Subject: joint module for our small collaborative arm

Hello,

We build small collaborative arms and sell them from a catalogue to university labs and small workshops. We need a hollow strain wave servo joint module, T-shaped: the output turns on one axis, and the mounting collar stands at right angles to it. We expect to build 1,500 a year. Our customers do their own repairs, so wearing parts must come out with hand tools and nothing may be broken to reach them.

Each module must give 52 N m rated and 107 N m peak at 180 degrees a second, over one full turn either way. It must hold 5 kg at 0.5 m all day, and run at rated torque and full speed for a quarter of the time, with its skin at 60 C or less. The output must stand 375 N across its axis, 475 mm ahead of its face. With the power off, a brake must hold 52 N m. At switch-on the joint must know its angle, and which turn it is on, without moving.

Modules join end to end. The output is a 79 mm h7 rim with sixteen radial M3 threads evenly spaced, 3.5 mm behind its face; the collar is the matching 79 mm H7 bore. Keep within 130 mm long, 105 mm wide, 120 mm high and 2.7 kg.

Supply is 48 V DC, plus or minus 10 per cent, with 295 W drawn at rated load. Power, CAN, a 3.6 V backup line and two 24 V stop lines run from module to module, and no cable may show. Opening either stop line must remove torque and drop the brake. The arm works indoors, and grease must stay away from brake and electronics.

We have turning, milling, sheet metal, welding and assembly in house, and regular suppliers for castings, forgings, mouldings, pressings, printed parts, gears, motors, circuit boards, heat treatment and finishing.

Regards,
Head of product, robot arms

---

**What the torque asks of gear and motor**

The payload is the mild case: 5 kg at 0.5 m is 24.5 N m. The size comes from 52 N m rated, 107 N m peak and the side load. A size 20 strain wave unit with its own crossed roller bearing is rated at exactly 52 and 107 N m. Its rollers run 25 mm behind the output face, so the side load bends them with 375 N x 0.5 m = 187.5 N m. The bearing allows 187, so it is left without a margin. Its maker must confirm the static safety at this load, or the gear needs a stronger bearing, for which 10 mm of width is free.

I take a ratio of 101 : 1. Thirty turns a minute at the output is then 3,030 rpm at the motor. A 68 x 16 mm frameless motor gives 0.86 N m; less 0.12 for seals and bearings, times 101, times 0.75 efficiency, that is 56 N m. Its 2.3 N m peak would give 165 N m, so the drive limits the motor to 107 / (101 x 0.75) + 0.12 = 1.53 N m, about 11 A, to protect the gear. A ratio of about 51 would ask 52 / (51 x 0.75) + 0.12 = 1.5 N m of the motor, a stack some 12 mm longer. That takes nearly all the spare length and adds copper and iron.

The brake goes on the motor shaft. On the output, 52 N m from the same small lining would need 82 N x 52 / 1.2 = 3.6 kN of spring force, far beyond a magnet of this size. On the shaft, 82 N gives 1.2 N m, which is 121 N m at the output. The magnet pulls about 225 N, or 150 N hot at 43 V, so with a new lining it still lifts at low supply. The pull falls as wear widens the 0.15 mm gap, so the wear it allows is to be tested.

**Keeping the middle open**

The next module's wires must pass through the joint, so everything is a ring round a 19 mm bore: gear, motor, brake, encoders, drive board. A drive box on the side would shorten the barrel but spoil the width.

I use a hat-type gear with its brim fixed and the rigid 202-tooth ring as output. A cup type has a floor across the middle, and the front shaft bearing and seal would have to sit behind the gear. With the hat, the gear adapter's nose reaches 13 mm into the flexspline and holds both there. Without that the module would be about 129 mm long, against a limit of 130.

A thin aluminium tube, 19 mm inside and 20.97 outside, is screwed to the output flange and runs through the 22 mm bore of the motor shaft. It keeps the wires off a shaft at 3,030 rpm. It also carries the output angle to the rear, where one bracket holds the read heads of both absolute encoders. The motor's disc sits on the brake hub; being absolute, it lets the drive commutate before the brake lifts. The output's ring also counts turns from the 3.6 V line. Stack-up could spoil the 0.3 mm sensing gaps, so each head gets a shim picked at assembly.

The shaft is 42CrMo4, because two seal lips run on it and need hard, ground tracks. Its front bearing, a 6707, takes the cam's thrust both ways, about 107 N at peak torque. The rear one, a 6706, floats against a wave spring.

**The T and its collar**

The gear is 90 mm across; 2.5 mm of wall round it makes the barrel 95. The housing is A356, gravity die cast round a sand core. Pressure die casting loses because the neck widens to 85 mm behind a 71 mm ledge, and no solid steel core draws out of that. Milling from solid has the same undercut to reach, and starts from a 2.9 kg block. The castings go to T6, then the seats are bored, most of them through 1.5 mm of stock.

Twelve M3 screws clamp gear ring, brim and adapter to one land in the housing. At the collar, the previous module's flange seats on a ledge and sixteen radial screws hold it. The side load bends the collar with 375 N x 0.536 m = 201 N m; with 107 N m across it that makes 228 N m. Tilting about the far edge, the worst screw sees roughly 4/3 x 228 / (16 x 0.0395) = 480 N if all sixteen share alike (455 N if the moment is taken at the output bearing). A cap screw at 2 N m holds about 600 N by friction. Two of the sixteen are countersunk, to clock the joint, and are tightened less, so little is left in hand against slip. With the other fourteen alone, the worst would see some 550 N, too near 600 for a joint that holds up an arm. Some of their holes must fit the screws closely, to stop a slip in shear; how many, and the tolerances, are to be worked out.

The other round metal pieces are turned from bar, which suits 1,500 a year, with seats that must be in line cut in one chucking. Holes left square on the output flange could cut a hand, so their mouths on its face and rim are broken by 0.3 mm. Those at its back lie against the gear, 0.5 mm from the O-ring's groove, and are only deburred. So are the four M2 holes in the recess of its face, which the tube's screws fill flush. Flange and brake hub are 7075; tube, adapter, carrier, bracket, ring hub and cover are 6061. The harness guide and clip are sintered PA12.

**One turn each way, in 113 mm of wire**

A slip ring would put sliding contacts into the stop lines for endless rotation that nobody asked for. I let the wires twist. Each module brings one harness: two 1.5 mm² power leads and a six-core data cable. It is clipped inside the neck, threaded through the bore of the module before, and held there by a slit grommet. Between the two it has 113 mm free. At 3.5 mm from the axis a full turn needs √(113² + 22²) = 115 mm, so 2 mm of slack is enough. But 360 degrees in 113 mm is about 3,200 degrees a metre, far above ordinary torsion cable ratings. So the leads are loose and fine-stranded, and the harness is a wear part on plugs.

Motor, brake and encoder leads run to sockets on the rear of the board. Each kind of signal lead has its own number of ways, so none fits a wrong pin-out. Either stop line cuts the gate drivers' supply and drops the brake. The power stage passes its heat through a silicone pad to the encoder bracket, and so to the housing.

**Getting it together, and apart**

The stator is bonded in first, then the carrier goes in from the rear. Shaft, rotor and adapter slide in as one from the front, over a guide rod that keeps the magnets off the stator. The gear follows. Its cam is screwed to the shaft first; only then are the ring screws tightened, in steps, while the shaft is turned, so that the gear centres on its cam. Then come brake, flange with tube, bracket, ring hub, board, harness and cover.

For service, three M4 screws in the cover's tapped holes push it off its O-ring. Under it are the plugs and grommet of the next module's harness.

**Against the brief**

- Size: met, 116 x 95 x 108.5 mm.
- Mass: the pieces add up to 2.36 kg, and leads and the parts on the board bring that to about 2.4. This is under 2.7; to be weighed.
- Torque and speed: torque is met by calculation, as the motor's peak would give 165 N m for the 107 at the gear's limit; the 56 N m for the 52 hangs on the assumed efficiency. Speed isn't shown: the motor's 270 W at 0.86 N m are 3,000 rpm at 48 V, for 3,030 asked. Its speed curve must settle this before release, or it needs a winding with fewer turns. Full speed at peak torque, and at 43 V, is to be tested.
- Side load: missed for now. The output bearing is at its limit, with no reserve, and the collar has 600 N of friction a screw for 550 N. The bearing and the close-fitting holes are still to be settled, and slip at the collar is to be tested.
- Range: met, a turn either way. There is no hard stop; software and the turn counter guard the harness, whose life is to be tested.
- Heat: to be tested. Rated running draws 293 W and delivers 163, so 130 W is heat. I estimate that 50 W can leave at a 60 C skin once the module is bolted into an arm, which allows about 35 per cent duty for the 25 asked, and 25 N m held for good. Its own 0.04 m² sheds only some 15 W to a 25 C room, and quarter duty makes 33 W, so what the arm's links can take has to be worked out. Thermistors turn the current down beyond that.
- Supply: open. 48 V x 6.1 A = 293 W for the 295, too close on estimated losses. The draw is to be measured; if it is higher, motor or gear must lose less.
- Brake: holding met by calculation, 121 N m for 52; lifting with a worn lining is to be tested. A stop at speed can put those 121 N m on a gear with a 107 N m peak, so check its momentary limit first, or weaken the springs.
- Angle at switch-on: met while the backup line is alive. Unplugging the harness for a repair loses the turn, so a way to set it again before the joint moves is still needed.
- Stop lines: provided for in the board's circuit, and read back at each start; to be tested.
- Joint faces: met, 79 h7 and H7 with sixteen M3.
- Hidden cables: met.
- Hand-tool service: met for harness and brake lining, and by calculation for the front and tube bearings. A full-strength bond would tie their outer rings to adapter and bracket, so both are held by a low-strength retaining compound of about 4 N/mm². The front ring's seat, π x 44 x 5 = 690 mm², then lets go at 2.8 kN, and the tube bearing's, 400 mm², at 1.6 kN. A hand puller with an M8 screw gives 10 / (0.2 x 0.008) = 6.3 kN at 10 N m; it pulls through the balls, which spoils only the worn bearing. The cam's thrust is 107 N; the compound's hold is to be tested. The gear unscrews from the front, and the seals then prise out. The rear bearing stays open: it is pressed on 0.5 mm behind the bonded rotor clamp, too close for a puller. It needs a wider gap, or a low-strength bond on the clamp, so that a spanner on its flats can turn it and push the bearing off.
- Grease: three lip seals and O-rings at the gear's brim and the flange; to be tested for leaks.
- Volume: the processes suit 1,500 a year; not costed.

One smaller weak spot remains. Torque is only estimated from current, so each module's current gain is calibrated with a known weight before it leaves.

The model that follows has neither the close-fitting collar holes nor a stronger output bearing yet. Please hold its release until both are settled, and with them the motor's speed, the supply draw, the lost turn and the rear bearing.

design.py (build123d, millimetres) builds the pieces and their assembly, and ends with product, the parts list, where each made piece names the folder of its shop programs. Its other words: bodies: what moves as one, the first standing still; joins: how the copies of a body hold; joints: a tree, each at 0 in the pose drawn; couples: gears, screws, belts and cables; cables: drawn only; order: each copy with the way it comes from, and how far; show: about six seconds of the product at work; stands: false if it is held, hung or bolted down; mounted: what a wall, door or bench holds; part_of: the larger machine; yearly: how many are made in a year; spec: the ratings, loads, sizes and flows of such a product; drives: what moves each axis; tools: tool points with their payload; unit: two parts of one bought reducer or screw. Part 1 of 2:

FILE: design.py
"""Hollow strain wave servo joint module in a T housing: size 20, 101 : 1, 48 V, with brake and two encoders.

A station (..._AT) is a depth behind the output face. Pieces on the joint's axis have z pointing to the rear;
their angles are seen from the rear, with the neck at 270 degrees.
"""
import functools
import math

from build123d import *


# ---- The axis and the outside ----
AXIS_Z, FACE_Y = 61, -60.5
BARREL_D, LIP_AT, LENGTH = 95, 13, 116
NECK_D, NECK_BLEND = 94.5, 3
BORE_D = 19
EDGE, LEAD_IN, PILOT_PLAY, BOND_PLAY, BEARING_GRIP = 0.3, 0.5, 0.03, 0.04, 0.01
PITCH = {2: 0.4, 2.5: 0.45, 3: 0.5, 4: 0.7}
CLEARANCE = {2: 2.4, 2.5: 2.9, 3: 3.4}
COUNTERSINK = {2: 4.5, 2.5: 5.6, 3: 6.7}

# ---- Output flange; its rim (79 h7, 16 x M3) goes into the collar of the next module ----
FLANGE_D, FLANGE_T, FACE_D, FACE_STEP = 79, 9, 75, 0.5
RECESS_D, RECESS_DEPTH, MOUTH = 52, 0.5, 1
FACE_SCREWS, FACE_CIRCLE, FACE_ANGLE, FACE_SINK_D, FACE_SINK = 16, 62, 11.25, 6, 3
RIM_HOLES, RIM_HOLE_AT, RIM_THREAD = 16, 3.5, 6
MARK_ANGLE, MARK_D, MARK_DEPTH = 213.75, 2.5, 2.5
TUBE_SCREWS, TUBE_CIRCLE = 4, 29
SPIGOT_D, SPIGOT_END = 54, 10.5
FLANGE_ORING = (55, 1)  # keeps the grease from the face screws

# ---- Collar (79 H7, 16 radial M3 screws): takes the flange of the module before ----
# The two countersunk screws clock it. At 2 N m each of the others presses 3.7 kN, which the T6 casting bears, and holds 600 N; full load asks 550 N of the worst of these fourteen
COLLAR_D, BAND_D, BAND_Z = 94, 93, (4.3, 12.5)
COLLAR_HOLE_Z, COLLAR_SINK_D, COLLAR_SINK = 8.5, 6.5, 3.5
COLLAR_DEPTH, LEDGE_BORE = COLLAR_HOLE_Z + RIM_HOLE_AT, 71  # the flange's face seats on a ledge, outside its screws
COLLAR_ANGLES = [k * 360 / RIM_HOLES for k in range(RIM_HOLES)]
COUNTERSUNK_ANGLES = (270, 90)

# ---- Strain wave unit, size 20, hat type, with its crossed roller bearing ----
FLEX_TEETH, RIGID_TEETH = 200, 202
RATIO = RIGID_TEETH / (RIGID_TEETH - FLEX_TEETH)
GEAR_D, RIGID_D, RING_AT = 90, 70, 16
RING_SCREWS, RING_CIRCLE, RING_ANGLE = 12, 83, 11.25
UNIT_SCREWS, UNIT_ANGLE, UNIT_SINK_D, UNIT_SINK = 4, 86.25, 4.7, 2.5
INNER_RING_AT, INNER_RING_D, INNER_RING_BORE, INNER_RING_W, FACE_THREAD = 15.5, 67.5, 54, 15.5, 9
RING_W, BRIM_T, BRIM_BORE, DIAPHRAGM_T = 16, 3, 70, 0.5
ROLLERS, ROLLER_D, ROLLER_CIRCLE, RACE_GAP = 48, 4, 72.5, 0.8
GEAR_SEAL = (INNER_RING_D, 71, 3)  # lip seals: shaft, seat, width
CAM_AT, CAM_W, CAM_D, WAVE_D, WAVE_BALLS, WAVE_BALL_D = 11, 8, 36, 49, 23, 4.5
CAM_SCREWS, CAM_CIRCLE, CAM_SINK = 6, 30.5, 2.2
FLEX_BORE, FLEX_D, TEETH_D = 49.06, 49.8, 51
BRIM_AT = RING_AT + RING_W

# ---- Centre tube ----
TUBE_D, TUBE_AT, TUBE_END = 21, 2, 97
TUBE_PITCH, TUBE_THREAD_AT = 0.5, 87  # M21 x 0.5 for the ring hub
TUBE_FLANGE_D, TUBE_FLANGE_AT, TUBE_FLANGE_T = 34.6, 3.5, 3
BORE_SEAL, BORE_SEAL_AT = (25, 35, 4), TUBE_FLANGE_AT + TUBE_FLANGE_T

# ---- Adapter between gear and motor, with the shaft seal and the front bearing ----
ADAPTER_AT, ADAPTER_T = BRIM_AT + BRIM_T, 4
ADAPTER_NOSE_D, ADAPTER_NOSE_AT, ADAPTER_SHOULDER_D = 47.6, 22, 42
ADAPTER_WEB_AT, ADAPTER_WEB_T, ADAPTER_RECESS_D = 33.5, 2.5, 66
SHAFT_SEAL, SHAFT_SEAL_AT = (35, 45, 4), 22.5  # goes in last and from the front, so it is changed with the bearing in place
FRONT_BEARING, FRONT_BEARING_AT = (35, 44, 5), 29.5  # 6707: bore, outside, width
# Both rings of the front bearing lie between a shoulder and a snap ring, and take the cam's thrust either way, 107 N at peak torque.
# The outer ring is bonded against its shoulder, so that the rotor doesn't shuttle in the snap ring's play
SNAP_RING, BORE_RING, SNAP_GROOVE_W = (33.7, 38.3, 1.5), (40.6, 45.2, 1.5), 1.6
SNAP_GROOVE_AT = FRONT_BEARING_AT - SNAP_GROOVE_W
GEAR_ORING, FACE_GROOVE = (74, 1), (1.6, 0.75)  # bore, cord; width and depth for a 1 mm cord
LAND_AT = ADAPTER_AT + ADAPTER_T

# ---- Frameless motor, 68 x 16, 12 slots and 14 poles ----
STATOR_D, STATOR_BORE, STACK_AT, STACK_W, STATOR_SLOTS = 68, 43, 41, 16, 12
YOKE_BORE, TOOTH_W, SHOE_T, SLOT_MOUTH = 62, 5.5, 1.2, 2
WINDING_D, END_TURNS = 64, 4
ROTOR_D, ROTOR_BORE, ROTOR_AT, ROTOR_W, POLES, MAGNET_T, MAGNET_GAP = 42, 34, 40.5, 17, 14, 2.2, 1.2
PHASE_ANGLES, THERMISTOR_ANGLE, LEAD_R = (342, 350, 358), 160, 30

# ---- Motor shaft and rotor clamp ----
SHAFT_BORE, SHAFT_AT, SHAFT_END, SHAFT_SHOULDER_D = 22, 7, 69.5, 37.5
# Both seal tracks are hardened and ground, and smaller than the seats behind them, so that cam and bearing pass without touching
BORE_TRACK_D, BORE_TRACK_END, SHAFT_TRACK_D = 24.9, 10.6, 34.9  # within 25 h11 and 35 h11, as ISO 6194 asks
CONE_D, CONE_END = 23.4, 8.6  # a 25 degree cone, smaller than the free lip, leads the nose into the bore seal
CLAMP_THREAD, CLAMP_PITCH, RELIEF_D, RELIEF_AT, RELIEF_W = 32, 1, 30.4, 56.3, 2
CLAMP_D, CLAMP_T, CLAMP_FLATS = 40, 4, 38
REAR_BEARING, REAR_BEARING_AT = (30, 37, 4), 62  # 6706
SHAFT_ROOM_D, SHAFT_ROOM, SHAFT_ROOM_RAMP = 26.5, (25, 62), 5  # bored out between the tapped ends
SHAFT_THREAD = 5.2  # depth of the M2 holes in both ends
WAVE_SPRING, WAVE_SPRING_FREE = (33.6, 36.6, 1), 1.8  # bore, outside, fitted height

# ---- Inside of the housing ----
CAST_STOCK, CAST_BLEND = 1.5, 2.5
ROOM_D, SEAT_D, LAND_T, RING_THREAD = 88, 75, 10.5, 7.8
NECK_ROOM_D, NECK_ROOM_Z, NECK_FLARE = 85, 15, 4.5
CABLE_WAY_Z = 20  # over the bore of the module before, where the harness bends to the rear
CARRIER_AT, CARRIER_SPOT_D, CARRIER_PILOT_D = 64, 86, 65
RIBS, RIB_W, RIB_ANGLE, RIB_CIRCLE, RIB_THREAD = 6, 8, 15, 75, 7
COVER_SEAT_D, COVER_SEAT = 90, 7
RIB_ANGLES = [RIB_ANGLE + k * 360 / RIBS for k in range(RIBS)]
CARRIER_ANGLES, LEG_ANGLES = RIB_ANGLES[0::2], RIB_ANGLES[1::2]

# ---- Rear bearing and brake carrier ----
CARRIER_D, CARRIER_T, CARRIER_BORE, CARRIER_RIM_D, CARRIER_RIM = 84, 4, 34, 64, 1.5
NOTCH_R, NOTCH_CORNER, CARRIER_NOTCHES = 26.5, 3.5, ((350, 18), (THERMISTOR_ANGLE, 10))  # angle, width
DOWEL_D, DOWEL_L, DOWEL_R, DOWEL_ANGLE, DOWEL_HOLE = 2, 10, 35, 50, (2.1, 4)  # m6 in the carrier's H7; clocks carrier and bracket
BRAKE_AT = CARRIER_AT + CARRIER_T

# ---- Spring-applied brake, 1.2 N m, and its hub, which also carries the magnetic code disc ----
# The springs press 82 N. The armature covers both poles and is pulled with 225 N, or 150 N with a hot coil at 43 V
BRAKE_D, BRAKE_BORE, MAGNET_W, BRAKE_GAP, BRAKE_PLATE_BORE = 56, 35, 9, 0.15, 40
ARMATURE_T, BRAKE_DISC_T, BRAKE_PLATE_T = 2, 2.2, 1.6
COIL, BRAKE_DISC_D, BRAKE_LEAD_ANGLE = (39, 46, 7), 46, 120
BRAKE_SCREWS, BRAKE_CIRCLE, BRAKE_ANGLE, SPACER_D = 3, 51, 80, 4.4
BRAKE_SPRINGS, BRAKE_SPRING_D, BRAKE_SPRING_WIRE, BRAKE_SPRING_POCKET = 6, 3.4, 0.55, 7
HUB_AT, HUB_SLEEVE_D, HUB_D, HUB_ROOM_D, HUB_WEB = 66.1, 32.4, 33.5, 30.5, 2.5
HUB_SCREWS, HUB_CIRCLE, HEX_FLATS, HEX_PLAY, HEX_D = 4, 26, 34, 0.1, 38
CODE_DISC, CODE_DISC_AT = (33, 44, 2), 83.7
ARMATURE_AT = BRAKE_AT + MAGNET_W + BRAKE_GAP
BRAKE_DISC_AT = ARMATURE_AT + ARMATURE_T
BRAKE_PLATE_AT = BRAKE_DISC_AT + BRAKE_DISC_T
BRAKE_END = BRAKE_PLATE_AT + BRAKE_PLATE_T
HEX_AT = BRAKE_DISC_AT + 0.5  # stays behind the armature as the lining wears

# ---- Encoder bracket, encoders and the tube's bearing ----
BRACKET_D, PLATE_AT, PLATE_T, PLATE_D, PLATE_BORE, LEG_SINK_D = 83, 88.5, 5, 58, 30, 6
WINDOWS, NECK_WINDOW, WINDOW_CORNER = ((97, 188), (337, 394)), (217, 308), 5  # from, to in degrees
GUARD_BORE, GUARD_Y = 62, -33  # over the neck a wall with a flat stays, between the harness and all that turns
WINDOW_R = 27.5  # the windows reach in past the posts, which leaves no knife edge beside the leads
POSTS, POST_CIRCLE, POST_ANGLE, POST_THREAD = 3, 74, 90, 6
PEDESTAL_END, PEDESTAL_DROP = 82, 0.3  # the arm under the power stage stays clear of the board
PAD_R, PAD_ANGLES, PAD_CORNER, PAD_T, PAD_SQUEEZED = (30, 40.5), (36, 68), 2.5, 1, 0.8
TUBE_BEARING = (25, 32, 4)  # 6705
MOTOR_HEAD_ANGLE, OUTPUT_HEAD_ANGLE, HEAD_SCREW_R, HEAD_SCREW_SPREAD = 174, 142, 25, 12
HEAD_R, HEAD_W, HEAD_T, HEAD_CORNER, SENSOR_T, TRACK_R = (16.5, 28), 16, 1, 2, 1.2, 18.5
SHIM_T, SHIM_STEP = 0.3, 0.1  # each head's shim is picked by depth gauge, from none to twice this, for a gap of 0.3 to its ring
MOTOR_HEAD_AT, OUTPUT_HEAD_AT = PLATE_AT - SHIM_T, PLATE_AT + PLATE_T + SHIM_T
RING_HUB_D, RING_HUB_SHOULDER_D, RING_HUB_COLLAR_AT = 32, 27, 94.1
RING_HUB_RELIEF, PIN_CIRCLE, PIN_HOLE = (21.4, 1.6), 25, (2, 2.5)  # two holes for a pin spanner, from the rear
MAGNET_RING, MAGNET_RING_AT = (30, 42, 2), 96.3
RING_HUB_END = TUBE_END + 1

# ---- Rear cover and drive board ----
COVER_T, COVER_RIM, COVER_RIM_BORE, COVER_PLAY = 2.5, 6, 84, 0.1
COVER_ORING, COVER_GROOVE = (87, 1.5), (2, 1.2)
JACK_THREAD = 4  # the cover's three holes are tapped: M4 screws bear on the standoffs and lift it out against its O-ring
STANDOFF_L, STANDOFF_FLATS, STANDOFF_STUD = 12, 4.5, 6
BOARD_D, BOARD_T, BOARD_BORE, BOARD_HOLE_D, BOARD_CORNER = 85, 1.6, 22, 2.7, 1
CHORD_ANGLE, CHORD_R, MOTOR_NOTCH = 150, 30, (25, -12, 2)  # notch: from x, from y, to y
BOARD_AT = LENGTH - COVER_T - STANDOFF_L - BOARD_T


def polar(r, angle):
    return (r * math.cos(math.radians(angle)), r * math.sin(math.radians(angle)))


def on_chord(aside):
    x, y = polar(CHORD_R - 1, CHORD_ANGLE)
    u, v = polar(aside, CHORD_ANGLE + 90)
    return (x + u, y + v)


# Connectors: width, height, socket's length, what the plug stands out. They are hidden, and drawn as keyed blocks without contacts
XT30, MR30, PLUG_GRIP = (10.2, 5.2, 10, 6), (12, 5.2, 9, 6), 0.015
GH = {ways: (3.25 + 1.25 * ways, 4.25, 4.1, 2.3) for ways in (2, 3, 5, 6, 7)}
INLET_Y = -36
# Sockets on the board: kind, middle of the mouth, the way it faces (None: upright on the front side, over the neck).
# Each kind of signal lead has its own number of ways, so that no plug mates with a socket of another pin-out
SOCKETS = {
    "power in": (XT30, (8.5, INLET_Y), None),
    "data in": (GH[6], (-10.4, INLET_Y), None),
    "power out": (XT30, (0, -17.5), 90),
    "data out": (GH[6], polar(15.5, 195), 15),
    "motor": (MR30, (32.5, MOTOR_NOTCH[2]), 270),
    "brake": (GH[3], on_chord(-15.4), CHORD_ANGLE),
    "output encoder": (GH[7], on_chord(-4.5), CHORD_ANGLE),  # six cores; the seventh way stays empty
    "motor encoder": (GH[5], on_chord(14.7), CHORD_ANGLE),
    "thermistor": (GH[2], on_chord(5.7), CHORD_ANGLE),
}
# Through-hole leads of the power sockets: how far behind the mouth, their places across, hole
LEADS = {"power in": (0, (-2.5, 2.5), 1.8), "power out": (14, (-2.5, 2.5), 1.9), "motor": (13.2, (-3.5, 0, 3.5), 1.9)}
PHASE_WIRE, POWER_WIRE, DATA_CABLE, SIGNAL_LEAD = 1.6, 2.3, 2.6, 1.5  # power: 1.5 mm2, fine strands; data: six loose cores in a braid

# ---- Link harness: one length from this module's inlets to the outlets of the module before, with no plug on the way ----
# It is threaded through that module's bore as the collar goes on, drawn straight from the rear, and plugged in under its cover.
# Clip and grommet then hold it 113 apart, loose and untwisted at J1 = 0, so a turn either way takes up 2 mm and bends it no tighter than 35 d.
# Until then its free 140 lie coiled in the collar, and this module's own bore is clear for the harness of the next.
POWER_PITCH, TAIL_R, TAIL_BEND = 5, 29.5, 8.3
TAILS = {"power in": (SOCKETS["power in"][1][0], 3.2, 140), "data in": (-7.5, 8.5, 180)}  # x in the clip, height and degrees of the coil
HARNESS = [("power in", POWER_PITCH / 2, POWER_WIRE), ("power in", -POWER_PITCH / 2, POWER_WIRE), ("data in", 0, DATA_CABLE)]
CLIP_AT, CLIP_L, CLIP_W, CLIP_T, CLIP_SCREW_X, CLIP_THREAD, CLIP_GRIP = 79, 39, 4.5, GUARD_Y - INLET_Y, 17, 4.6, 0.4
GUIDE_D, GUIDE_AT, GUIDE_WALL, GUIDE_LIP_D, GUIDE_MOUTH = 17.5, 90, 1, 14.3, 1.2
GROMMET_T, GROMMET_CIRCLE, GROMMET_HOLE, GROMMET_SLIT, GROMMET_GRIP = 4, 7, 2.1, 0.3, 1
GUIDE_BORE, GROMMET_AT = GUIDE_D - 2 * GUIDE_WALL, GUIDE_AT + GUIDE_WALL

# ---- Half sections of the turned pieces: (diameter, station, chamfer), once round from the front of the bore ----
FLANGE = [
    (BORE_D, RECESS_DEPTH, MOUTH), (RECESS_D - 2 * RECESS_DEPTH, RECESS_DEPTH), (RECESS_D, 0), (FACE_D, 0),
    (FACE_D + 2 * FACE_STEP, FACE_STEP), (FLANGE_D - PILOT_PLAY, FACE_STEP, LEAD_IN), (FLANGE_D - PILOT_PLAY, FLANGE_T, EDGE),
    (SPIGOT_D - PILOT_PLAY, FLANGE_T), (SPIGOT_D - PILOT_PLAY, SPIGOT_END, EDGE), (BORE_SEAL[1], SPIGOT_END, LEAD_IN),
    (BORE_SEAL[1], TUBE_FLANGE_AT), (TUBE_D, TUBE_FLANGE_AT, EDGE), (TUBE_D, TUBE_AT - 0.1), (BORE_D, TUBE_AT - 0.1)]
TUBE = [
    (BORE_D, TUBE_AT), (TUBE_D - PILOT_PLAY, TUBE_AT, EDGE), (TUBE_D - PILOT_PLAY, TUBE_FLANGE_AT), (TUBE_FLANGE_D, TUBE_FLANGE_AT),
    (TUBE_FLANGE_D, BORE_SEAL_AT), (TUBE_D - PILOT_PLAY, BORE_SEAL_AT), (TUBE_D - PILOT_PLAY, TUBE_END, EDGE), (BORE_D, TUBE_END, EDGE)]
FRONT_SEAT_D, REAR_SEAT_D, TUBE_SEAT_D = FRONT_BEARING[1] + 0.02, REAR_BEARING[1] + 0.01, TUBE_BEARING[1] + 0.02  # bonded, floating, bonded
SHOULDER_AT, SHAFT_END_PILOT_AT, SHAFT_SEAL_END = FRONT_BEARING_AT + FRONT_BEARING[2], REAR_BEARING_AT + REAR_BEARING[2], SHAFT_SEAL_AT + SHAFT_SEAL[2]
ADAPTER = [
    (SHAFT_SEAL[1], ADAPTER_NOSE_AT, LEAD_IN), (ADAPTER_NOSE_D, ADAPTER_NOSE_AT, EDGE), (ADAPTER_NOSE_D, ADAPTER_WEB_AT),
    (BRIM_BORE - 0.2, ADAPTER_WEB_AT, LEAD_IN), (BRIM_BORE - 0.2, ADAPTER_AT), (GEAR_D - PILOT_PLAY, ADAPTER_AT, EDGE),
    (GEAR_D - PILOT_PLAY, LAND_AT, LEAD_IN), (ADAPTER_RECESS_D, LAND_AT, EDGE), (ADAPTER_RECESS_D, ADAPTER_WEB_AT + ADAPTER_WEB_T),
    (ADAPTER_SHOULDER_D, ADAPTER_WEB_AT + ADAPTER_WEB_T), (ADAPTER_SHOULDER_D, SHOULDER_AT), (FRONT_SEAT_D, SHOULDER_AT),
    (FRONT_SEAT_D, SHAFT_SEAL_END, 0.2), (SHAFT_SEAL[1], SHAFT_SEAL_END)]
NOSE_D, FRONT_JOURNAL_D, ROTOR_SEAT_D, REAR_JOURNAL_D = BORE_SEAL[0] - 0.01, FRONT_BEARING[0] + BEARING_GRIP, ROTOR_BORE - BOND_PLAY, REAR_BEARING[0] + BEARING_GRIP
HUB_PILOT_D = REAR_BEARING[0] - PILOT_PLAY
SHAFT = [
    (SHAFT_BORE, SHAFT_AT, EDGE), (CONE_D, SHAFT_AT), (BORE_TRACK_D, CONE_END), (BORE_TRACK_D, BORE_TRACK_END), (NOSE_D, BORE_TRACK_END),
    (NOSE_D, CAM_AT + CAM_W), (SHAFT_TRACK_D, CAM_AT + CAM_W, LEAD_IN), (SHAFT_TRACK_D, FRONT_BEARING_AT), (FRONT_JOURNAL_D, FRONT_BEARING_AT),
    (FRONT_JOURNAL_D, SHOULDER_AT), (SHAFT_SHOULDER_D, SHOULDER_AT), (SHAFT_SHOULDER_D, ROTOR_AT), (ROTOR_SEAT_D, ROTOR_AT),
    (ROTOR_SEAT_D, RELIEF_AT, EDGE), (CLAMP_THREAD, RELIEF_AT), (CLAMP_THREAD, REAR_BEARING_AT, LEAD_IN), (REAR_JOURNAL_D, REAR_BEARING_AT),
    (REAR_JOURNAL_D, SHAFT_END_PILOT_AT), (HUB_PILOT_D, SHAFT_END_PILOT_AT), (HUB_PILOT_D, SHAFT_END, EDGE),
    (SHAFT_BORE, SHAFT_END, EDGE)]
SHAFT_HOLLOW = [
    (SHAFT_BORE, SHAFT_ROOM[1]), (SHAFT_ROOM_D, SHAFT_ROOM[1] - SHAFT_ROOM_RAMP), (SHAFT_ROOM_D, SHAFT_ROOM[0] + SHAFT_ROOM_RAMP), (SHAFT_BORE, SHAFT_ROOM[0])]
CLAMP_AT = ROTOR_AT + ROTOR_W
CLAMP = [(CLAMP_THREAD, CLAMP_AT), (CLAMP_D, CLAMP_AT, EDGE), (CLAMP_D, CLAMP_AT + CLAMP_T, EDGE), (CLAMP_THREAD, CLAMP_AT + CLAMP_T)]
WAVE_SPRING_AT = REAR_BEARING_AT + REAR_BEARING[2]
CARRIER = [
    (REAR_SEAT_D, REAR_BEARING_AT, LEAD_IN), (CARRIER_PILOT_D - PILOT_PLAY, REAR_BEARING_AT, LEAD_IN), (CARRIER_PILOT_D - PILOT_PLAY, CARRIER_AT),
    (CARRIER_D, CARRIER_AT, EDGE), (CARRIER_D, BRAKE_AT, EDGE), (CARRIER_RIM_D - PILOT_PLAY, BRAKE_AT),
    (CARRIER_RIM_D - PILOT_PLAY, BRAKE_AT + CARRIER_RIM, EDGE), (BRAKE_D, BRAKE_AT + CARRIER_RIM, EDGE), (BRAKE_D, BRAKE_AT),
    (CARRIER_BORE, BRAKE_AT), (CARRIER_BORE, WAVE_SPRING_AT + WAVE_SPRING[2]), (REAR_SEAT_D, WAVE_SPRING_AT + WAVE_SPRING[2])]
HUB_END = CODE_DISC_AT + CODE_DISC[2]
HUB = [
    (REAR_BEARING[0], HUB_AT, EDGE), (HUB_SLEEVE_D, HUB_AT, EDGE), (HUB_SLEEVE_D, BRAKE_AT + 0.5), (HUB_D, BRAKE_AT + 1), (HUB_D, HEX_AT),
    (HEX_D, HEX_AT), (HEX_D, CODE_DISC_AT, EDGE),
    (CODE_DISC[0] - BOND_PLAY, CODE_DISC_AT), (CODE_DISC[0] - BOND_PLAY, HUB_END, EDGE), (HUB_ROOM_D, HUB_END, EDGE),
    (HUB_ROOM_D, SHAFT_END + HUB_WEB), (SHAFT_BORE, SHAFT_END + HUB_WEB), (SHAFT_BORE, SHAFT_END), (REAR_BEARING[0], SHAFT_END)]
BRACKET = [
    (TUBE_SEAT_D, PLATE_AT, EDGE), (GUARD_BORE, PLATE_AT), (GUARD_BORE, BRAKE_AT + CARRIER_RIM + 1), (CARRIER_RIM_D, BRAKE_AT + CARRIER_RIM + 1),
    (CARRIER_RIM_D, BRAKE_AT, LEAD_IN), (BRACKET_D, BRAKE_AT, EDGE),
    (BRACKET_D, BOARD_AT, EDGE), (PLATE_D, BOARD_AT), (PLATE_D, PLATE_AT + PLATE_T), (PLATE_BORE, PLATE_AT + PLATE_T),
    (PLATE_BORE, PLATE_AT + TUBE_BEARING[2]), (TUBE_SEAT_D, PLATE_AT + TUBE_BEARING[2])]
RING_HUB_SHOULDER_AT = PLATE_AT + TUBE_BEARING[2] + 0.6  # the tube floats in its bearing
RING_HUB = [
    (TUBE_D, PLATE_AT, EDGE), (TUBE_BEARING[0] - 0.01, PLATE_AT, EDGE), (TUBE_BEARING[0] - 0.01, RING_HUB_SHOULDER_AT),
    (RING_HUB_SHOULDER_D, RING_HUB_SHOULDER_AT), (RING_HUB_SHOULDER_D, RING_HUB_COLLAR_AT), (RING_HUB_D, RING_HUB_COLLAR_AT),
    (RING_HUB_D, MAGNET_RING_AT), (MAGNET_RING[0] - BOND_PLAY, MAGNET_RING_AT), (MAGNET_RING[0] - BOND_PLAY, RING_HUB_END, EDGE),
    (BORE_D, RING_HUB_END, EDGE), (BORE_D, TUBE_END), (TUBE_D, TUBE_END)]
COVER_AT, COVER_D = LENGTH - COVER_RIM, COVER_SEAT_D - COVER_PLAY
COVER_GROOVE_AT, COVER_GROOVE_D = COVER_AT + 1.5, COVER_SEAT_D - 2 * COVER_GROOVE[1]
COVER = [
    (0, LENGTH - COVER_T), (COVER_RIM_BORE, LENGTH - COVER_T), (COVER_RIM_BORE, COVER_AT, EDGE), (COVER_D, COVER_AT, LEAD_IN),
    (COVER_D, LENGTH, EDGE), (0, LENGTH)]


def front_of(section):
    """The station of a turned piece's front end, which is its own z = 0."""
    return min(corner[1] for corner in section)


def corners(section, origin=None):
    """A half section as (radius, z) points, with its chamfers cut."""
    origin = front_of(section) if origin is None else origin
    spots = [(c[0] / 2, c[1] - origin) for c in section]
    points = []
    for k, spot in enumerate(spots):
        if len(section[k]) == 2:
            points.append(spot)
            continue
        for other in (spots[k - 1], spots[(k + 1) % len(spots)]):
            share = section[k][2] / math.dist(spot, other)
            points.append(tuple(a + (b - a) * share for a, b in zip(spot, other)))
    return points


def half_section(section, origin=None):
    return Face(Wire.make_polygon([(r, 0, z) for r, z in corners(section, origin)]))


def ring_section(bore, outside, width, edge=0, z=0):
    broken = (edge,) if edge else ()
    return half_section([(bore, z, *broken), (outside, z, *broken), (outside, z + width, *broken), (bore, z + width, *broken)], 0)


def face_groove(oring, z):
    width, depth = FACE_GROOVE
    return ring_section(sum(oring) - width, sum(oring) + width, depth, z=z)


def sector(r0, r1, start, end):
    """A piece of a ring between two angles."""
    middle = (start + end) / 2
    return Face(Wire([
        Edge.make_line(polar(r0, start), polar(r1, start)), Edge.make_three_point_arc(polar(r1, start), polar(r1, middle), polar(r1, end)),
        Edge.make_line(polar(r1, end), polar(r0, end)), Edge.make_three_point_arc(polar(r0, end), polar(r0, middle), polar(r0, start))]))


def circle_of(diameter, count, start=0):
    return [polar(diameter / 2, start + k * 360 / count) for k in range(count)]


def drill_depth(size, thread):
    """Depth of the tapping hole's full diameter under a thread."""
    return thread + 2 * PITCH[size]


def tapped(size, thread):
    """Half section of a blind tapped hole that goes down from z = 0."""
    core, deep = size - PITCH[size], drill_depth(size, thread)
    return half_section([(0, 0), (size, 0), (size, -thread), (core, -thread), (core, -deep), (0, -deep - 0.3 * core)], 0)


def tap(places, size, thread):
    """Blind tapped holes at the given places, in the part being built."""
    hole = Solid.revolve(tapped(size, thread), 360, Axis.Z)
    add([place * hole for place in places], mode=Mode.SUBTRACT)


def drill(place, diameter, depth):
    """A blind hole with its drill's point, in the part being built."""
    section = half_section([(0, 0), (diameter, 0), (diameter, -depth), (0, -depth - 0.3 * diameter)], 0)
    add(place * Solid.revolve(section, 360, Axis.Z), mode=Mode.SUBTRACT)


def break_mouths(places, diameter):
    """Breaks the square edge round the mouths of holes, in the part being built."""
    section = half_section([(0, 0), (diameter + 2 * EDGE, 0), (0, -diameter / 2 - EDGE)], 0)
    cone = Solid.revolve(section, 360, Axis.Z)
    add([place * cone for place in places], mode=Mode.SUBTRACT)


def facing_front(x, y, z=0):
    return Pos(x, y, z) * Rot(180, 0, 0)


def radially(r, angle, z):
    """A place on a round face, with its z pointing outward."""
    return Rot(0, 0, angle) * Pos(r, 0, z) * Rot(0, 90, 0)


def station(depth):
    return Plane((0, FACE_Y + depth, AXIS_Z), x_dir=(-1, 0, 0), z_dir=(0, 1, 0))


def at(depth, x=0, y=0):
    return station(depth).location * Pos(x, y)


def from_front(depth, x=0, y=0):
    return at(depth) * facing_front(x, y)


OUTPUT_FACE = Plane((0, FACE_Y, AXIS_Z), x_dir=(0, 0, 1), z_dir=(0, 1, 0))
JOINT_AXIS = Axis(OUTPUT_FACE.origin, OUTPUT_FACE.z_dir)
FACE_SPOTS = circle_of(FACE_CIRCLE, FACE_SCREWS, FACE_ANGLE)
RING_SPOTS = circle_of(RING_CIRCLE, RING_SCREWS, RING_ANGLE)
UNIT_SPOTS = circle_of(RING_CIRCLE, UNIT_SCREWS, UNIT_ANGLE)
TUBE_SPOTS = circle_of(TUBE_CIRCLE, TUBE_SCREWS)
CAM_SPOTS = circle_of(CAM_CIRCLE, CAM_SCREWS)
HUB_SPOTS = circle_of(HUB_CIRCLE, HUB_SCREWS, 45)
BRAKE_SPOTS = circle_of(BRAKE_CIRCLE, BRAKE_SCREWS, BRAKE_ANGLE)
SPRING_SPOTS = circle_of(BRAKE_CIRCLE, BRAKE_SPRINGS, BRAKE_ANGLE + 30)
CARRIER_SPOTS = [polar(RIB_CIRCLE / 2, a) for a in CARRIER_ANGLES]
LEG_SPOTS = [polar(RIB_CIRCLE / 2, a) for a in LEG_ANGLES]
DOWEL_SPOT = polar(DOWEL_R, DOWEL_ANGLE)
POST_SPOTS = circle_of(POST_CIRCLE, POSTS, POST_ANGLE)
HEAD_HOLES = [polar(HEAD_SCREW_R, side * HEAD_SCREW_SPREAD) for side in (-1, 1)]
MOTOR_HEAD_SPOTS = [polar(HEAD_SCREW_R, MOTOR_HEAD_ANGLE + side * HEAD_SCREW_SPREAD) for side in (-1, 1)]
OUTPUT_HEAD_SPOTS = [polar(HEAD_SCREW_R, OUTPUT_HEAD_ANGLE + side * HEAD_SCREW_SPREAD) for side in (-1, 1)]
RIM_ANGLES = [k * 360 / RIM_HOLES for k in range(RIM_HOLES)]
PIN_SPOTS = circle_of(PIN_CIRCLE, 2)
CLIP_SEATS = [Pos(x, GUARD_Y, CLIP_AT + CLIP_W / 2 - BRAKE_AT) * Rot(90, 0, 0) for x in (-CLIP_SCREW_X, CLIP_SCREW_X)]


# ======== Made pieces ========
@functools.cache
def housing_skin():
    """Barrel and neck with their blend, running on past all three ends."""
    with BuildPart() as skin:
        with BuildSketch(OUTPUT_FACE):
            Circle(BARREL_D / 2)
        extrude(amount=LENGTH + 5)
        with BuildSketch(Plane.XY.offset(-5)):
            Circle(NECK_D / 2)
        extrude(amount=AXIS_Z + 5)
        fillet(skin.edges().filter_by(GeomType.BSPLINE), NECK_BLEND)
    return skin.part


@functools.cache
def housing_room():
    """What the sand core leaves hollow, running on past all three ends."""
    seat_end, throat = CARRIER_AT + CAST_STOCK, FLANGE_D - 2 * CAST_STOCK
    with BuildPart() as neck:
        ledge = COLLAR_DEPTH - CAST_STOCK
        revolve(Rot(0, 0, -90) * half_section([
            (0, -5), (throat, -5), (throat, ledge - (throat - LEDGE_BORE) / 2), (LEDGE_BORE, ledge), (LEDGE_BORE, NECK_ROOM_Z),
            (NECK_ROOM_D, NECK_ROOM_Z + NECK_FLARE), (NECK_ROOM_D, AXIS_Z), (0, AXIS_Z)], 0), Axis.Z)
        with BuildSketch(OUTPUT_FACE):
            Circle(BARREL_D / 2)
        extrude(amount=seat_end, mode=Mode.SUBTRACT)
        fillet(neck.edges().filter_by(GeomType.BSPLINE), CAST_STOCK)
    with BuildPart() as pockets:
        with BuildSketch(station(LAND_AT + LAND_T)) as between_ribs:
            Circle(ROOM_D / 2)
            Circle(SEAT_D / 2, mode=Mode.SUBTRACT)
            with PolarLocations(RIB_CIRCLE / 2, RIBS, RIB_ANGLE):
                Rectangle(20, RIB_W, mode=Mode.SUBTRACT)
            fillet(between_ribs.vertices().filter_by(lambda v: abs(v.Y) > 1e-6), CAST_BLEND + 0.3)
        extrude(amount=seat_end - LAND_AT - LAND_T)
        fillet(pockets.edges().group_by(Axis.Y)[0], CAST_BLEND)
    with BuildPart() as cable_way:
        with BuildSketch(), Locations((0, BORE_D / 2)):
            SlotCenterToCenter(BORE_D, BORE_D, rotation=90)
        extrude(amount=CABLE_WAY_Z)
        fillet(cable_way.edges().group_by(Axis.Z)[-1], CAST_BLEND)
    with BuildPart() as room:
        stock, stack_end = CAST_STOCK, STACK_AT + STACK_W
        revolve(at(0) * Rot(0, 0, -90) * half_section([
            (0, 0), (GEAR_D - 2 * stock, 0), (GEAR_D - 2 * stock, LAND_AT - stock), (STATOR_D - 2 * stock, LAND_AT - stock),
            (STATOR_D - 2 * stock, stack_end - stock), (CARRIER_PILOT_D - 2 * stock, stack_end), (CARRIER_PILOT_D - 2 * stock, seat_end),
            (ROOM_D, seat_end), (ROOM_D, LENGTH + 5), (0, LENGTH + 5)], 0), JOINT_AXIS)
        fillet(room.edges().filter_by(GeomType.CIRCLE).filter_by(lambda e: e.radius == GEAR_D / 2 - stock).sort_by(Axis.Y)[-1], CAST_BLEND)
        add(pockets.part)
        add(neck.part)
        add(cable_way.part)
    return room.part


def make_housing():
    stack_end = STACK_AT + STACK_W
    skin, room = housing_skin(), housing_room()
    with BuildPart() as housing:
        add(skin)
        split(bisect_by=station(LIP_AT), keep=Keep.TOP)
        split(bisect_by=station(LENGTH), keep=Keep.BOTTOM)
        split(bisect_by=Plane.XY, keep=Keep.TOP)
        add(room, mode=Mode.SUBTRACT)
        # Seats of gear, stator, carrier and cover
        revolve(at(0) * Rot(0, 0, -90) * half_section([
            (0, LIP_AT), (GEAR_D + 2 * EDGE, LIP_AT), (GEAR_D, LIP_AT + EDGE), (GEAR_D, LAND_AT), (STATOR_D, LAND_AT, LEAD_IN), (STATOR_D, stack_end),
            (CARRIER_PILOT_D, stack_end), (CARRIER_PILOT_D, CARRIER_AT, LEAD_IN), (CARRIER_SPOT_D, CARRIER_AT), (CARRIER_SPOT_D, LENGTH - COVER_SEAT),
            (COVER_SEAT_D, LENGTH - COVER_SEAT), (COVER_SEAT_D, LENGTH - LEAD_IN), (COVER_SEAT_D + 2 * LEAD_IN, LENGTH), (0, LENGTH)], 0),
            JOINT_AXIS, mode=Mode.SUBTRACT)
        # Collar: its bore, and the foot ring and band outside
        revolve(half_section([
            (0, 0), (FLANGE_D + 2 * LEAD_IN, 0), (FLANGE_D, LEAD_IN), (FLANGE_D, COLLAR_DEPTH), (0, COLLAR_DEPTH)], 0), Axis.Z, mode=Mode.SUBTRACT)
        revolve(half_section([
            (COLLAR_D - 2 * EDGE, 0), (COLLAR_D, EDGE), (COLLAR_D, BAND_Z[0]), (BAND_D, BAND_Z[0]), (BAND_D, BAND_Z[1]),
            (BARREL_D + 10, BAND_Z[1]), (BARREL_D + 10, 0)], 0), Axis.Z, mode=Mode.SUBTRACT)
        wall = (BAND_D - FLANGE_D) / 2 + 1
        with Locations([radially(BAND_D / 2, a, COLLAR_HOLE_Z) for a in COLLAR_ANGLES if a not in COUNTERSUNK_ANGLES]):
            CounterBoreHole(CLEARANCE[3] / 2, COLLAR_SINK_D / 2, COLLAR_SINK, wall)
        with Locations([radially(BAND_D / 2, a, COLLAR_HOLE_Z) for a in COUNTERSUNK_ANGLES]):
            CounterSinkHole(CLEARANCE[3] / 2, COUNTERSINK[3] / 2, wall, 90)
        tap([from_front(LAND_AT, *spot) for spot in RING_SPOTS], 3, RING_THREAD)
        tap([at(CARRIER_AT, *spot) for spot in CARRIER_SPOTS + LEG_SPOTS], 3, RIB_THREAD)
        drill(at(CARRIER_AT, *DOWEL_SPOT), *DOWEL_HOLE)
    return housing.part


def make_output_flange():
    with BuildPart() as flange:
        revolve(half_section(FLANGE), Axis.Z)
        revolve(face_groove(FLANGE_ORING, FLANGE_T - FACE_GROOVE[1]), Axis.Z, mode=Mode.SUBTRACT)
        with Locations([facing_front(*spot) for spot in FACE_SPOTS]):
            CounterBoreHole(CLEARANCE[3] / 2, FACE_SINK_D / 2, FACE_SINK)
        with Locations(TUBE_SPOTS):
            Hole(2 / 2)
        tap([radially(FLANGE_D / 2, a, RIM_HOLE_AT) for a in RIM_ANGLES], 3, RIM_THREAD)
        drill(radially(FLANGE_D / 2, MARK_ANGLE, RIM_HOLE_AT), MARK_D, MARK_DEPTH)
        # Hands touch the face and the rim
        break_mouths([facing_front(*spot) for spot in FACE_SPOTS], FACE_SINK_D)
        break_mouths([radially(FLANGE_D / 2, a, RIM_HOLE_AT) for a in RIM_ANGLES], 3)
        break_mouths([radially(FLANGE_D / 2, MARK_ANGLE, RIM_HOLE_AT)], MARK_D)
    return flange.part


def make_centre_tube():
    with BuildPart() as tube:
        revolve(half_section(TUBE), Axis.Z)
        with Locations([(*spot, BORE_SEAL_AT - TUBE_AT) for spot in TUBE_SPOTS]):
            CounterSinkHole(CLEARANCE[2] / 2, COUNTERSINK[2] / 2, TUBE_FLANGE_T, 90)
    return tube.part


def make_gear_adapter():
    with BuildPart() as adapter:
        revolve(half_section(ADAPTER), Axis.Z)
        revolve(face_groove(GEAR_ORING, ADAPTER_AT - ADAPTER_NOSE_AT), Axis.Z, mode=Mode.SUBTRACT)
        revolve(ring_section(*BORE_RING[:2], SNAP_GROOVE_W, z=SNAP_GROOVE_AT - ADAPTER_NOSE_AT), Axis.Z, mode=Mode.SUBTRACT)
        with Locations(RING_SPOTS):
            Hole(CLEARANCE[3] / 2)
    return adapter.part


def make_motor_shaft():
    with BuildPart() as shaft:
        revolve(half_section(SHAFT + SHAFT_HOLLOW), Axis.Z)
        revolve(ring_section(RELIEF_D, ROTOR_BORE, RELIEF_W, z=RELIEF_AT - SHAFT_AT), Axis.Z, mode=Mode.SUBTRACT)
        revolve(ring_section(SNAP_RING[0], SHAFT_SHOULDER_D, SNAP_GROOVE_W, z=SNAP_GROOVE_AT - SHAFT_AT), Axis.Z, mode=Mode.SUBTRACT)
        tap([facing_front(*spot, CAM_AT + CAM_W - SHAFT_AT) for spot in CAM_SPOTS], 2, SHAFT_THREAD)
        tap([Pos(*spot, SHAFT_END - SHAFT_AT) for spot in HUB_SPOTS], 2, SHAFT_THREAD)
    return shaft.part


def make_rotor_clamp():
    with BuildPart() as clamp:
        revolve(half_section(CLAMP), Axis.Z)
        Box(CLAMP_D + 2, CLAMP_FLATS, 4 * CLAMP_T, mode=Mode.INTERSECT)
    return clamp.part


def cable_notches():
    with BuildSketch() as notches:
        for angle, width in CARRIER_NOTCHES:
            with PolarLocations(NOTCH_R, 1, angle):
                RectangleRounded(CARRIER_D / 2 + 7 - NOTCH_R, width, NOTCH_CORNER, align=(Align.MIN, Align.CENTER))
    return notches.sketch


def make_carrier():
    notches = cable_notches()
    with BuildPart() as carrier:
        revolve(half_section(CARRIER), Axis.Z)
        extrude(notches, BRAKE_AT + CARRIER_RIM - REAR_BEARING_AT, mode=Mode.SUBTRACT)
        with Locations(CARRIER_SPOTS + LEG_SPOTS):
            Hole(CLEARANCE[3] / 2)
        with Locations(BRAKE_SPOTS):
            Hole(2.5 / 2)
        with Locations(DOWEL_SPOT):
            Hole(DOWEL_D / 2)
    return carrier.part


def make_brake_hub():
    """Of aluminium, so that it leads none of the brake's flux to the code disc."""
    with BuildPart() as hub:
        revolve(half_section(HUB), Axis.Z)
        with BuildSketch(Plane.XY.offset(HEX_AT - HUB_AT)):
            Circle(HEX_D / 2 + 2)
            RegularPolygon((HEX_FLATS - HEX_PLAY) / 2, 6, major_radius=False, mode=Mode.SUBTRACT)
        extrude(amount=CODE_DISC_AT - HEX_AT, mode=Mode.SUBTRACT)
        with Locations(HUB_SPOTS):
            Hole(CLEARANCE[2] / 2)
    return hub.part


def bracket_windows(spans):
    with BuildSketch() as windows:
        add([sector(WINDOW_R, BRACKET_D / 2 + 6, *angles) for angles in spans])
        fillet(windows.vertices().filter_by(lambda v: math.hypot(v.X, v.Y) < WINDOW_R + 1), WINDOW_CORNER)
    return windows.sketch


def pad_outline():
    with BuildSketch() as outline:
        add(sector(*PAD_R, *PAD_ANGLES))
        fillet(outline.vertices(), PAD_CORNER)
    return outline.sketch


def make_encoder_bracket():
    top, plate = BOARD_AT - BRAKE_AT, PLATE_AT - BRAKE_AT
    windows, neck_window, pad = bracket_windows(WINDOWS), bracket_windows([NECK_WINDOW]), pad_outline()
    with BuildPart() as bracket:
        revolve(half_section(BRACKET), Axis.Z)
        extrude(windows, top, (0, 0, 1), mode=Mode.SUBTRACT)
        extrude(Pos(0, 0, plate + PLATE_T) * neck_window, top, (0, 0, 1), mode=Mode.SUBTRACT)
        with Locations((0, GUARD_Y)):
            Box(BRACKET_D, BRACKET_D, top, align=(Align.CENTER, Align.MAX, Align.MIN), mode=Mode.SUBTRACT)
        tap(CLIP_SEATS, 2, CLIP_THREAD)
        extrude(Pos(0, 0, top) * sector(PLATE_D / 2 - 1, BRACKET_D / 2 + 1, 0, PEDESTAL_END), PEDESTAL_DROP, (0, 0, -1), mode=Mode.SUBTRACT)
        extrude(Pos(0, 0, top) * pad, PAD_SQUEEZED, (0, 0, -1), mode=Mode.SUBTRACT)
        with Locations([(*spot, top) for spot in LEG_SPOTS]):
            CounterBoreHole(CLEARANCE[3] / 2, LEG_SINK_D / 2, top - plate)
        tap([Pos(*spot, top) for spot in POST_SPOTS], 2.5, POST_THREAD)
        with Locations(MOTOR_HEAD_SPOTS + OUTPUT_HEAD_SPOTS):
            Hole(2 / 2)
        drill(facing_front(*DOWEL_SPOT), *DOWEL_HOLE)
    return bracket.part


def make_ring_hub():
    """A closed ring, screwed against the tube's end, where the thread's flanks centre it; it comes off to the rear with the encoder ring on it."""
    relief_d, relief_w = RING_HUB_RELIEF
    with BuildPart() as hub:
        revolve(half_section(RING_HUB), Axis.Z)
        revolve(ring_section(BORE_D, relief_d, relief_w, z=TUBE_END - relief_w - PLATE_AT), Axis.Z, mode=Mode.SUBTRACT)
        for spot in PIN_SPOTS:
            drill(Pos(*spot, RING_HUB_END - PLATE_AT), *PIN_HOLE)
    return hub.part


def head_outline():
    """A read head's board, along +x from the axis, with its two screw holes."""
    with BuildSketch() as outline:
        with Locations((HEAD_R[0], 0)):
            RectangleRounded(HEAD_R[1] - HEAD_R[0], HEAD_W, HEAD_CORNER, align=(Align.MIN, Align.CENTER))
        with Locations(HEAD_HOLES):
            Circle(CLEARANCE[2] / 2, mode=Mode.SUBTRACT)
    return outline.sketch


def make_head_shim():
    outline = head_outline()
    with BuildPart() as shim:
        extrude(outline, SHIM_T)
    return shim.part


def make_rear_cover():
    with BuildPart() as cover:
        revolve(half_section(COVER), Axis.Z)
        revolve(ring_section(COVER_GROOVE_D, COVER_SEAT_D, COVER_GROOVE[0], z=COVER_GROOVE_AT - COVER_AT), Axis.Z, mode=Mode.SUBTRACT)
        with Locations([(*spot, COVER_RIM) for spot in POST_SPOTS]):
            CounterSinkHole(JACK_THREAD / 2, COUNTERSINK[2.5] / 2, COVER_RIM, 90)
    return cover.part


def make_drive_board():
    x0, y0, y1 = MOTOR_NOTCH
    with BuildPart() as board:
        with BuildSketch() as outline:
            Circle(BOARD_D / 2)
            with PolarLocations(CHORD_R, 1, CHORD_ANGLE):
                Rectangle(20, BOARD_D, align=(Align.MIN, Align.CENTER), mode=Mode.SUBTRACT)
            with Locations((x0, y0)):
                RectangleRounded(25, y1 - y0, BOARD_CORNER, align=Align.MIN, mode=Mode.SUBTRACT)
            Circle(BOARD_BORE / 2, mode=Mode.SUBTRACT)
        extrude(amount=BOARD_T)
        with Locations(POST_SPOTS):
            Hole(BOARD_HOLE_D / 2)
        for name, (behind, across, hole) in LEADS.items():
            _, spot, facing = SOCKETS[name]
            with Locations(Location(spot, (facing or 90) - 90)), Locations([(aside, -behind) for aside in across]):
                Hole(hole / 2)
    return board.part


def make_thermal_pad():
    outline = pad_outline()
    with BuildPart() as pad:
        extrude(outline, PAD_T, (0, 0, 1))
    return pad.part


def make_harness_guide():
    """Stands in the board and reaches into the turning tube; its lip stops the grommet and passes the plugs."""
    with BuildPart() as guide:
        revolve(half_section([
            (GUIDE_LIP_D, GUIDE_AT, LEAD_IN), (GUIDE_D, GUIDE_AT, EDGE), (GUIDE_D, BOARD_AT - GUIDE_WALL), (BOARD_BORE + 2, BOARD_AT - GUIDE_WALL),
            (BOARD_BORE + 2, BOARD_AT), (BOARD_BORE - 0.2, BOARD_AT), (BOARD_BORE - 0.2, BOARD_AT + BOARD_T, EDGE),
            (GUIDE_BORE, BOARD_AT + BOARD_T, GUIDE_MOUTH), (GUIDE_BORE, GROMMET_AT), (GUIDE_LIP_D, GROMMET_AT)]), Axis.Z)
    return guide.part


def make_harness_clip():
    """One of two like halves that are screwed to the bracket's flat; its grooves are shallower than the leads, flatten them, and flare at both ends."""
    with BuildPart() as clip:
        Box(CLIP_L, CLIP_W, CLIP_T, align=(Align.CENTER, Align.CENTER, Align.MIN))
        with BuildSketch(Plane.XZ):
            for name, aside, d in HARNESS:
                with Locations((TAILS[name][0] + aside, -CLIP_GRIP / 2)):
                    Circle(d / 2)
        extrude(amount=CLIP_W, both=True, mode=Mode.SUBTRACT)
        chamfer(clip.edges().filter_by(GeomType.CIRCLE), LEAD_IN)
        with GridLocations(2 * CLIP_SCREW_X, 0, 2, 1):
            Hole(CLEARANCE[2] / 2)
    return clip.part


# ======== Bought pieces: the strain wave unit. Its teeth and oval are left plain, and its rollers and balls are one with a ring, simplified ========
RACE = ROLLER_D / math.sqrt(2)


def make_circular_spline():
    mesh_end = CAM_AT + CAM_W
    with BuildPart() as spline:
        revolve(half_section([
            (SPIGOT_D, FLANGE_T, EDGE), (RIGID_D, FLANGE_T, EDGE), (RIGID_D, INNER_RING_AT, EDGE), (INNER_RING_BORE - PILOT_PLAY, INNER_RING_AT),
            (INNER_RING_BORE - PILOT_PLAY, mesh_end, EDGE), (TEETH_D + 0.1, mesh_end), (TEETH_D + 0.1, CAM_AT), (SPIGOT_D, CAM_AT)]), Axis.Z)
        with Locations(FACE_SPOTS):
            Hole(CLEARANCE[3] / 2)
    return spline.part

def make_roller_inner_ring():
    middle, land = RING_W / 2 + RING_AT - INNER_RING_AT + 1, ROLLER_CIRCLE - RACE_GAP
    groove, seal_end = RACE - RACE_GAP / 2 - 0.05, RING_AT - INNER_RING_AT + GEAR_SEAL[2] + 0.5
    with BuildPart() as ring:
        revolve(half_section([
            (INNER_RING_BORE, 0, EDGE), (INNER_RING_D, 0), (INNER_RING_D, seal_end), (land, seal_end), (land, middle - groove), (land - 2 * groove, middle),
            (land, middle + groove), (land, INNER_RING_W, EDGE), (INNER_RING_BORE, INNER_RING_W, 1)]), Axis.Z)
        tap([facing_front(*spot) for spot in FACE_SPOTS], 3, FACE_THREAD)
        with Locations([Rot(0, 0, k * 360 / ROLLERS) * Pos(ROLLER_CIRCLE / 2, 0, middle) * Rot(0, 45 if k % 2 else -45, 0) for k in range(ROLLERS)]):
            Cylinder(ROLLER_D / 2, ROLLER_D - 0.4)
    return ring.part


def make_roller_outer_ring():
    middle, land, groove = RING_W / 2 + 1, ROLLER_CIRCLE + RACE_GAP, RACE - RACE_GAP / 2 + 0.04
    with BuildPart() as ring:
        revolve(half_section([
            (GEAR_SEAL[1], 0), (GEAR_D - PILOT_PLAY, 0, EDGE), (GEAR_D - PILOT_PLAY, RING_W, EDGE), (land, RING_W), (land, middle + groove),
            (land + 2 * groove, middle), (land, middle - groove), (land, GEAR_SEAL[2]), (GEAR_SEAL[1], GEAR_SEAL[2])]), Axis.Z)
        with Locations(RING_SPOTS):
            Hole(CLEARANCE[3] / 2)
        with Locations([facing_front(*spot) for spot in UNIT_SPOTS]):
            CounterBoreHole(CLEARANCE[2.5] / 2, UNIT_SINK_D / 2, UNIT_SINK)
    return ring.part


def make_flexspline():
    mesh_end = CAM_AT + CAM_W
    with BuildPart() as flexspline:
        revolve(half_section([
            (FLEX_BORE, CAM_AT), (TEETH_D, CAM_AT, EDGE), (TEETH_D, mesh_end), (FLEX_D, mesh_end + 1.5), (FLEX_D, BRIM_AT, 0.6),
            (GEAR_D - PILOT_PLAY, BRIM_AT, EDGE), (GEAR_D - PILOT_PLAY, ADAPTER_AT, EDGE), (BRIM_BORE, ADAPTER_AT, EDGE),
            (BRIM_BORE, BRIM_AT + DIAPHRAGM_T), (FLEX_BORE, BRIM_AT + DIAPHRAGM_T, 0.9)]), Axis.Z)
        with Locations(RING_SPOTS):
            Hole(CLEARANCE[3] / 2)
        with Locations(UNIT_SPOTS):
            Hole(2.5 / 2)
    return flexspline.part


def make_wave_generator():
    ball_circle = (CAM_D + WAVE_D) / 2
    race = WAVE_BALL_D - 0.6
    with BuildPart() as generator:
        revolve(ring_section(BORE_SEAL[0], ball_circle - race, CAM_W, EDGE), Axis.Z)
        revolve(ring_section(ball_circle + race, WAVE_D, CAM_W, EDGE), Axis.Z)
        with Locations((0, 0, CAM_W / 2)), PolarLocations(ball_circle / 2, WAVE_BALLS, 5):
            Sphere(WAVE_BALL_D / 2, rotation=(0, 0, 90))
        with Locations([facing_front(*spot) for spot in CAM_SPOTS]):
            CounterBoreHole(CLEARANCE[2] / 2, 2, CAM_SINK)
    return generator.part


# ======== Bought pieces: motor, brake and encoders, all ========
def stator_slots():
    with BuildSketch() as slots:
        Circle(YOKE_BORE / 2)
        Circle(STATOR_BORE / 2 + SHOE_T, mode=Mode.SUBTRACT)
        with PolarLocations(YOKE_BORE / 2 - 4, STATOR_SLOTS):
            Rectangle(12, TOOTH_W, mode=Mode.SUBTRACT)
    return slots.sketch


def make_stator_core():
    slots = stator_slots()
    with BuildPart() as core:
        revolve(ring_section(STATOR_BORE, STATOR_D - BOND_PLAY, STACK_W), Axis.Z)
        extrude(slots, STACK_W, mode=Mode.SUBTRACT)
        with PolarLocations(STATOR_BORE / 2, STATOR_SLOTS, 180 / STATOR_SLOTS):
            Box(4 * SHOE_T, SLOT_MOUTH, 2 * STACK_W, mode=Mode.SUBTRACT)
    return core.part


def make_stator_winding():
    slots = stator_slots()
    with BuildPart() as winding:
        extrude(slots, STACK_W)
        for z in (-END_TURNS, STACK_W):
            revolve(ring_section(STATOR_BORE + 1, WINDING_D, END_TURNS, 0.5, z), Axis.Z)
    return winding.part


def make_rotor():
    with BuildPart() as rotor:
        with BuildSketch(Plane.XY.offset((ROTOR_W - STACK_W) / 2)):
            Circle(ROTOR_D / 2)
            with PolarLocations(ROTOR_D / 2, POLES):
                Rectangle(4 * MAGNET_T, MAGNET_GAP, mode=Mode.SUBTRACT)
            Circle(ROTOR_D / 2 - MAGNET_T - 0.5, mode=Mode.SUBTRACT)
        extrude(amount=STACK_W)
        revolve(ring_section(ROTOR_BORE, ROTOR_D - 2 * MAGNET_T, ROTOR_W, EDGE), Axis.Z)
    return rotor.part


def make_brake_magnet():
    with BuildPart() as magnet:
        revolve(ring_section(BRAKE_BORE, BRAKE_D - PILOT_PLAY, MAGNET_W, EDGE), Axis.Z)
        revolve(ring_section(*COIL, z=MAGNET_W - COIL[2]), Axis.Z, mode=Mode.SUBTRACT)
        with Locations(BRAKE_SPOTS):
            Hole(CLEARANCE[2.5] / 2)
        with Locations([(*spot, MAGNET_W) for spot in SPRING_SPOTS]):
            Hole(BRAKE_SPRING_D / 2 + 0.1, BRAKE_SPRING_POCKET)
    return magnet.part


def make_brake_armature():
    with BuildPart() as armature:
        revolve(ring_section(BRAKE_BORE, BRAKE_D, ARMATURE_T), Axis.Z)
        with BuildSketch(), PolarLocations(BRAKE_CIRCLE / 2 + 2, BRAKE_SCREWS, BRAKE_ANGLE):
            SlotCenterToCenter(4, SPACER_D + 0.1)
        extrude(amount=ARMATURE_T, mode=Mode.SUBTRACT)
    return armature.part


def make_brake_disc():
    with BuildPart() as disc:
        with BuildSketch():
            Circle(BRAKE_DISC_D / 2)
            RegularPolygon(HEX_FLATS / 2, 6, major_radius=False, mode=Mode.SUBTRACT)
        extrude(amount=BRAKE_DISC_T)
        chamfer(disc.edges().group_by(Axis.Z)[0].filter_by(GeomType.LINE), EDGE)
    return disc.part


def make_brake_plate():
    """The cover plate with its three spacers, which guide the armature."""
    with BuildPart() as plate:
        revolve(ring_section(BRAKE_PLATE_BORE, BRAKE_D, BRAKE_PLATE_T), Axis.Z)
        with BuildSketch(), Locations(BRAKE_SPOTS):
            Circle(SPACER_D / 2)
        extrude(amount=-BRAKE_DISC_T - ARMATURE_T - BRAKE_GAP)
        with Locations(BRAKE_SPOTS):
            Hole(CLEARANCE[2.5] / 2)
    return plate.part


def make_ring(bore, outside, width):
    with BuildPart() as ring:
        revolve(ring_section(bore, outside, width), Axis.Z)
    return ring.part


def make_read_head():
    """A small board along +x from the axis, with its sensor over the track and its lead's strain relief."""
    outline = head_outline()
    with BuildPart() as head:
        extrude(outline, HEAD_T)
        with Locations((TRACK_R, 0, HEAD_T)):
            Box(4, 6, SENSOR_T, align=(Align.CENTER, Align.CENTER, Align.MIN))
        with Locations((HEAD_R[1], 0, HEAD_T)):
            Box(4, 4, 2, align=(Align.MAX, Align.CENTER, Align.MIN))
    return head.part


# ======== Bought pieces: standard parts ========
def make_bearing_ring(bore, outside, width, outer):
    """Balls and shields are one with the outer ring."""
    parting, land = (bore + share * (outside - bore) for share in (0.32, 0.7))
    with BuildPart() as ring:
        if outer:
            revolve(ring_section(land, outside, width, 0.2), Axis.Z)
            revolve(ring_section(parting + 0.04, land, width - 0.4, z=0.2), Axis.Z)
        else:
            revolve(ring_section(bore, parting, width, 0.2), Axis.Z)
    return ring.part


def make_snap_ring(bore, outside, width, gap):
    with BuildPart() as ring:
        revolve(ring_section(bore, outside, width), Axis.Z)
        Box(outside, gap, width, align=(Align.MIN, Align.CENTER, Align.MIN), mode=Mode.SUBTRACT)
    return ring.part
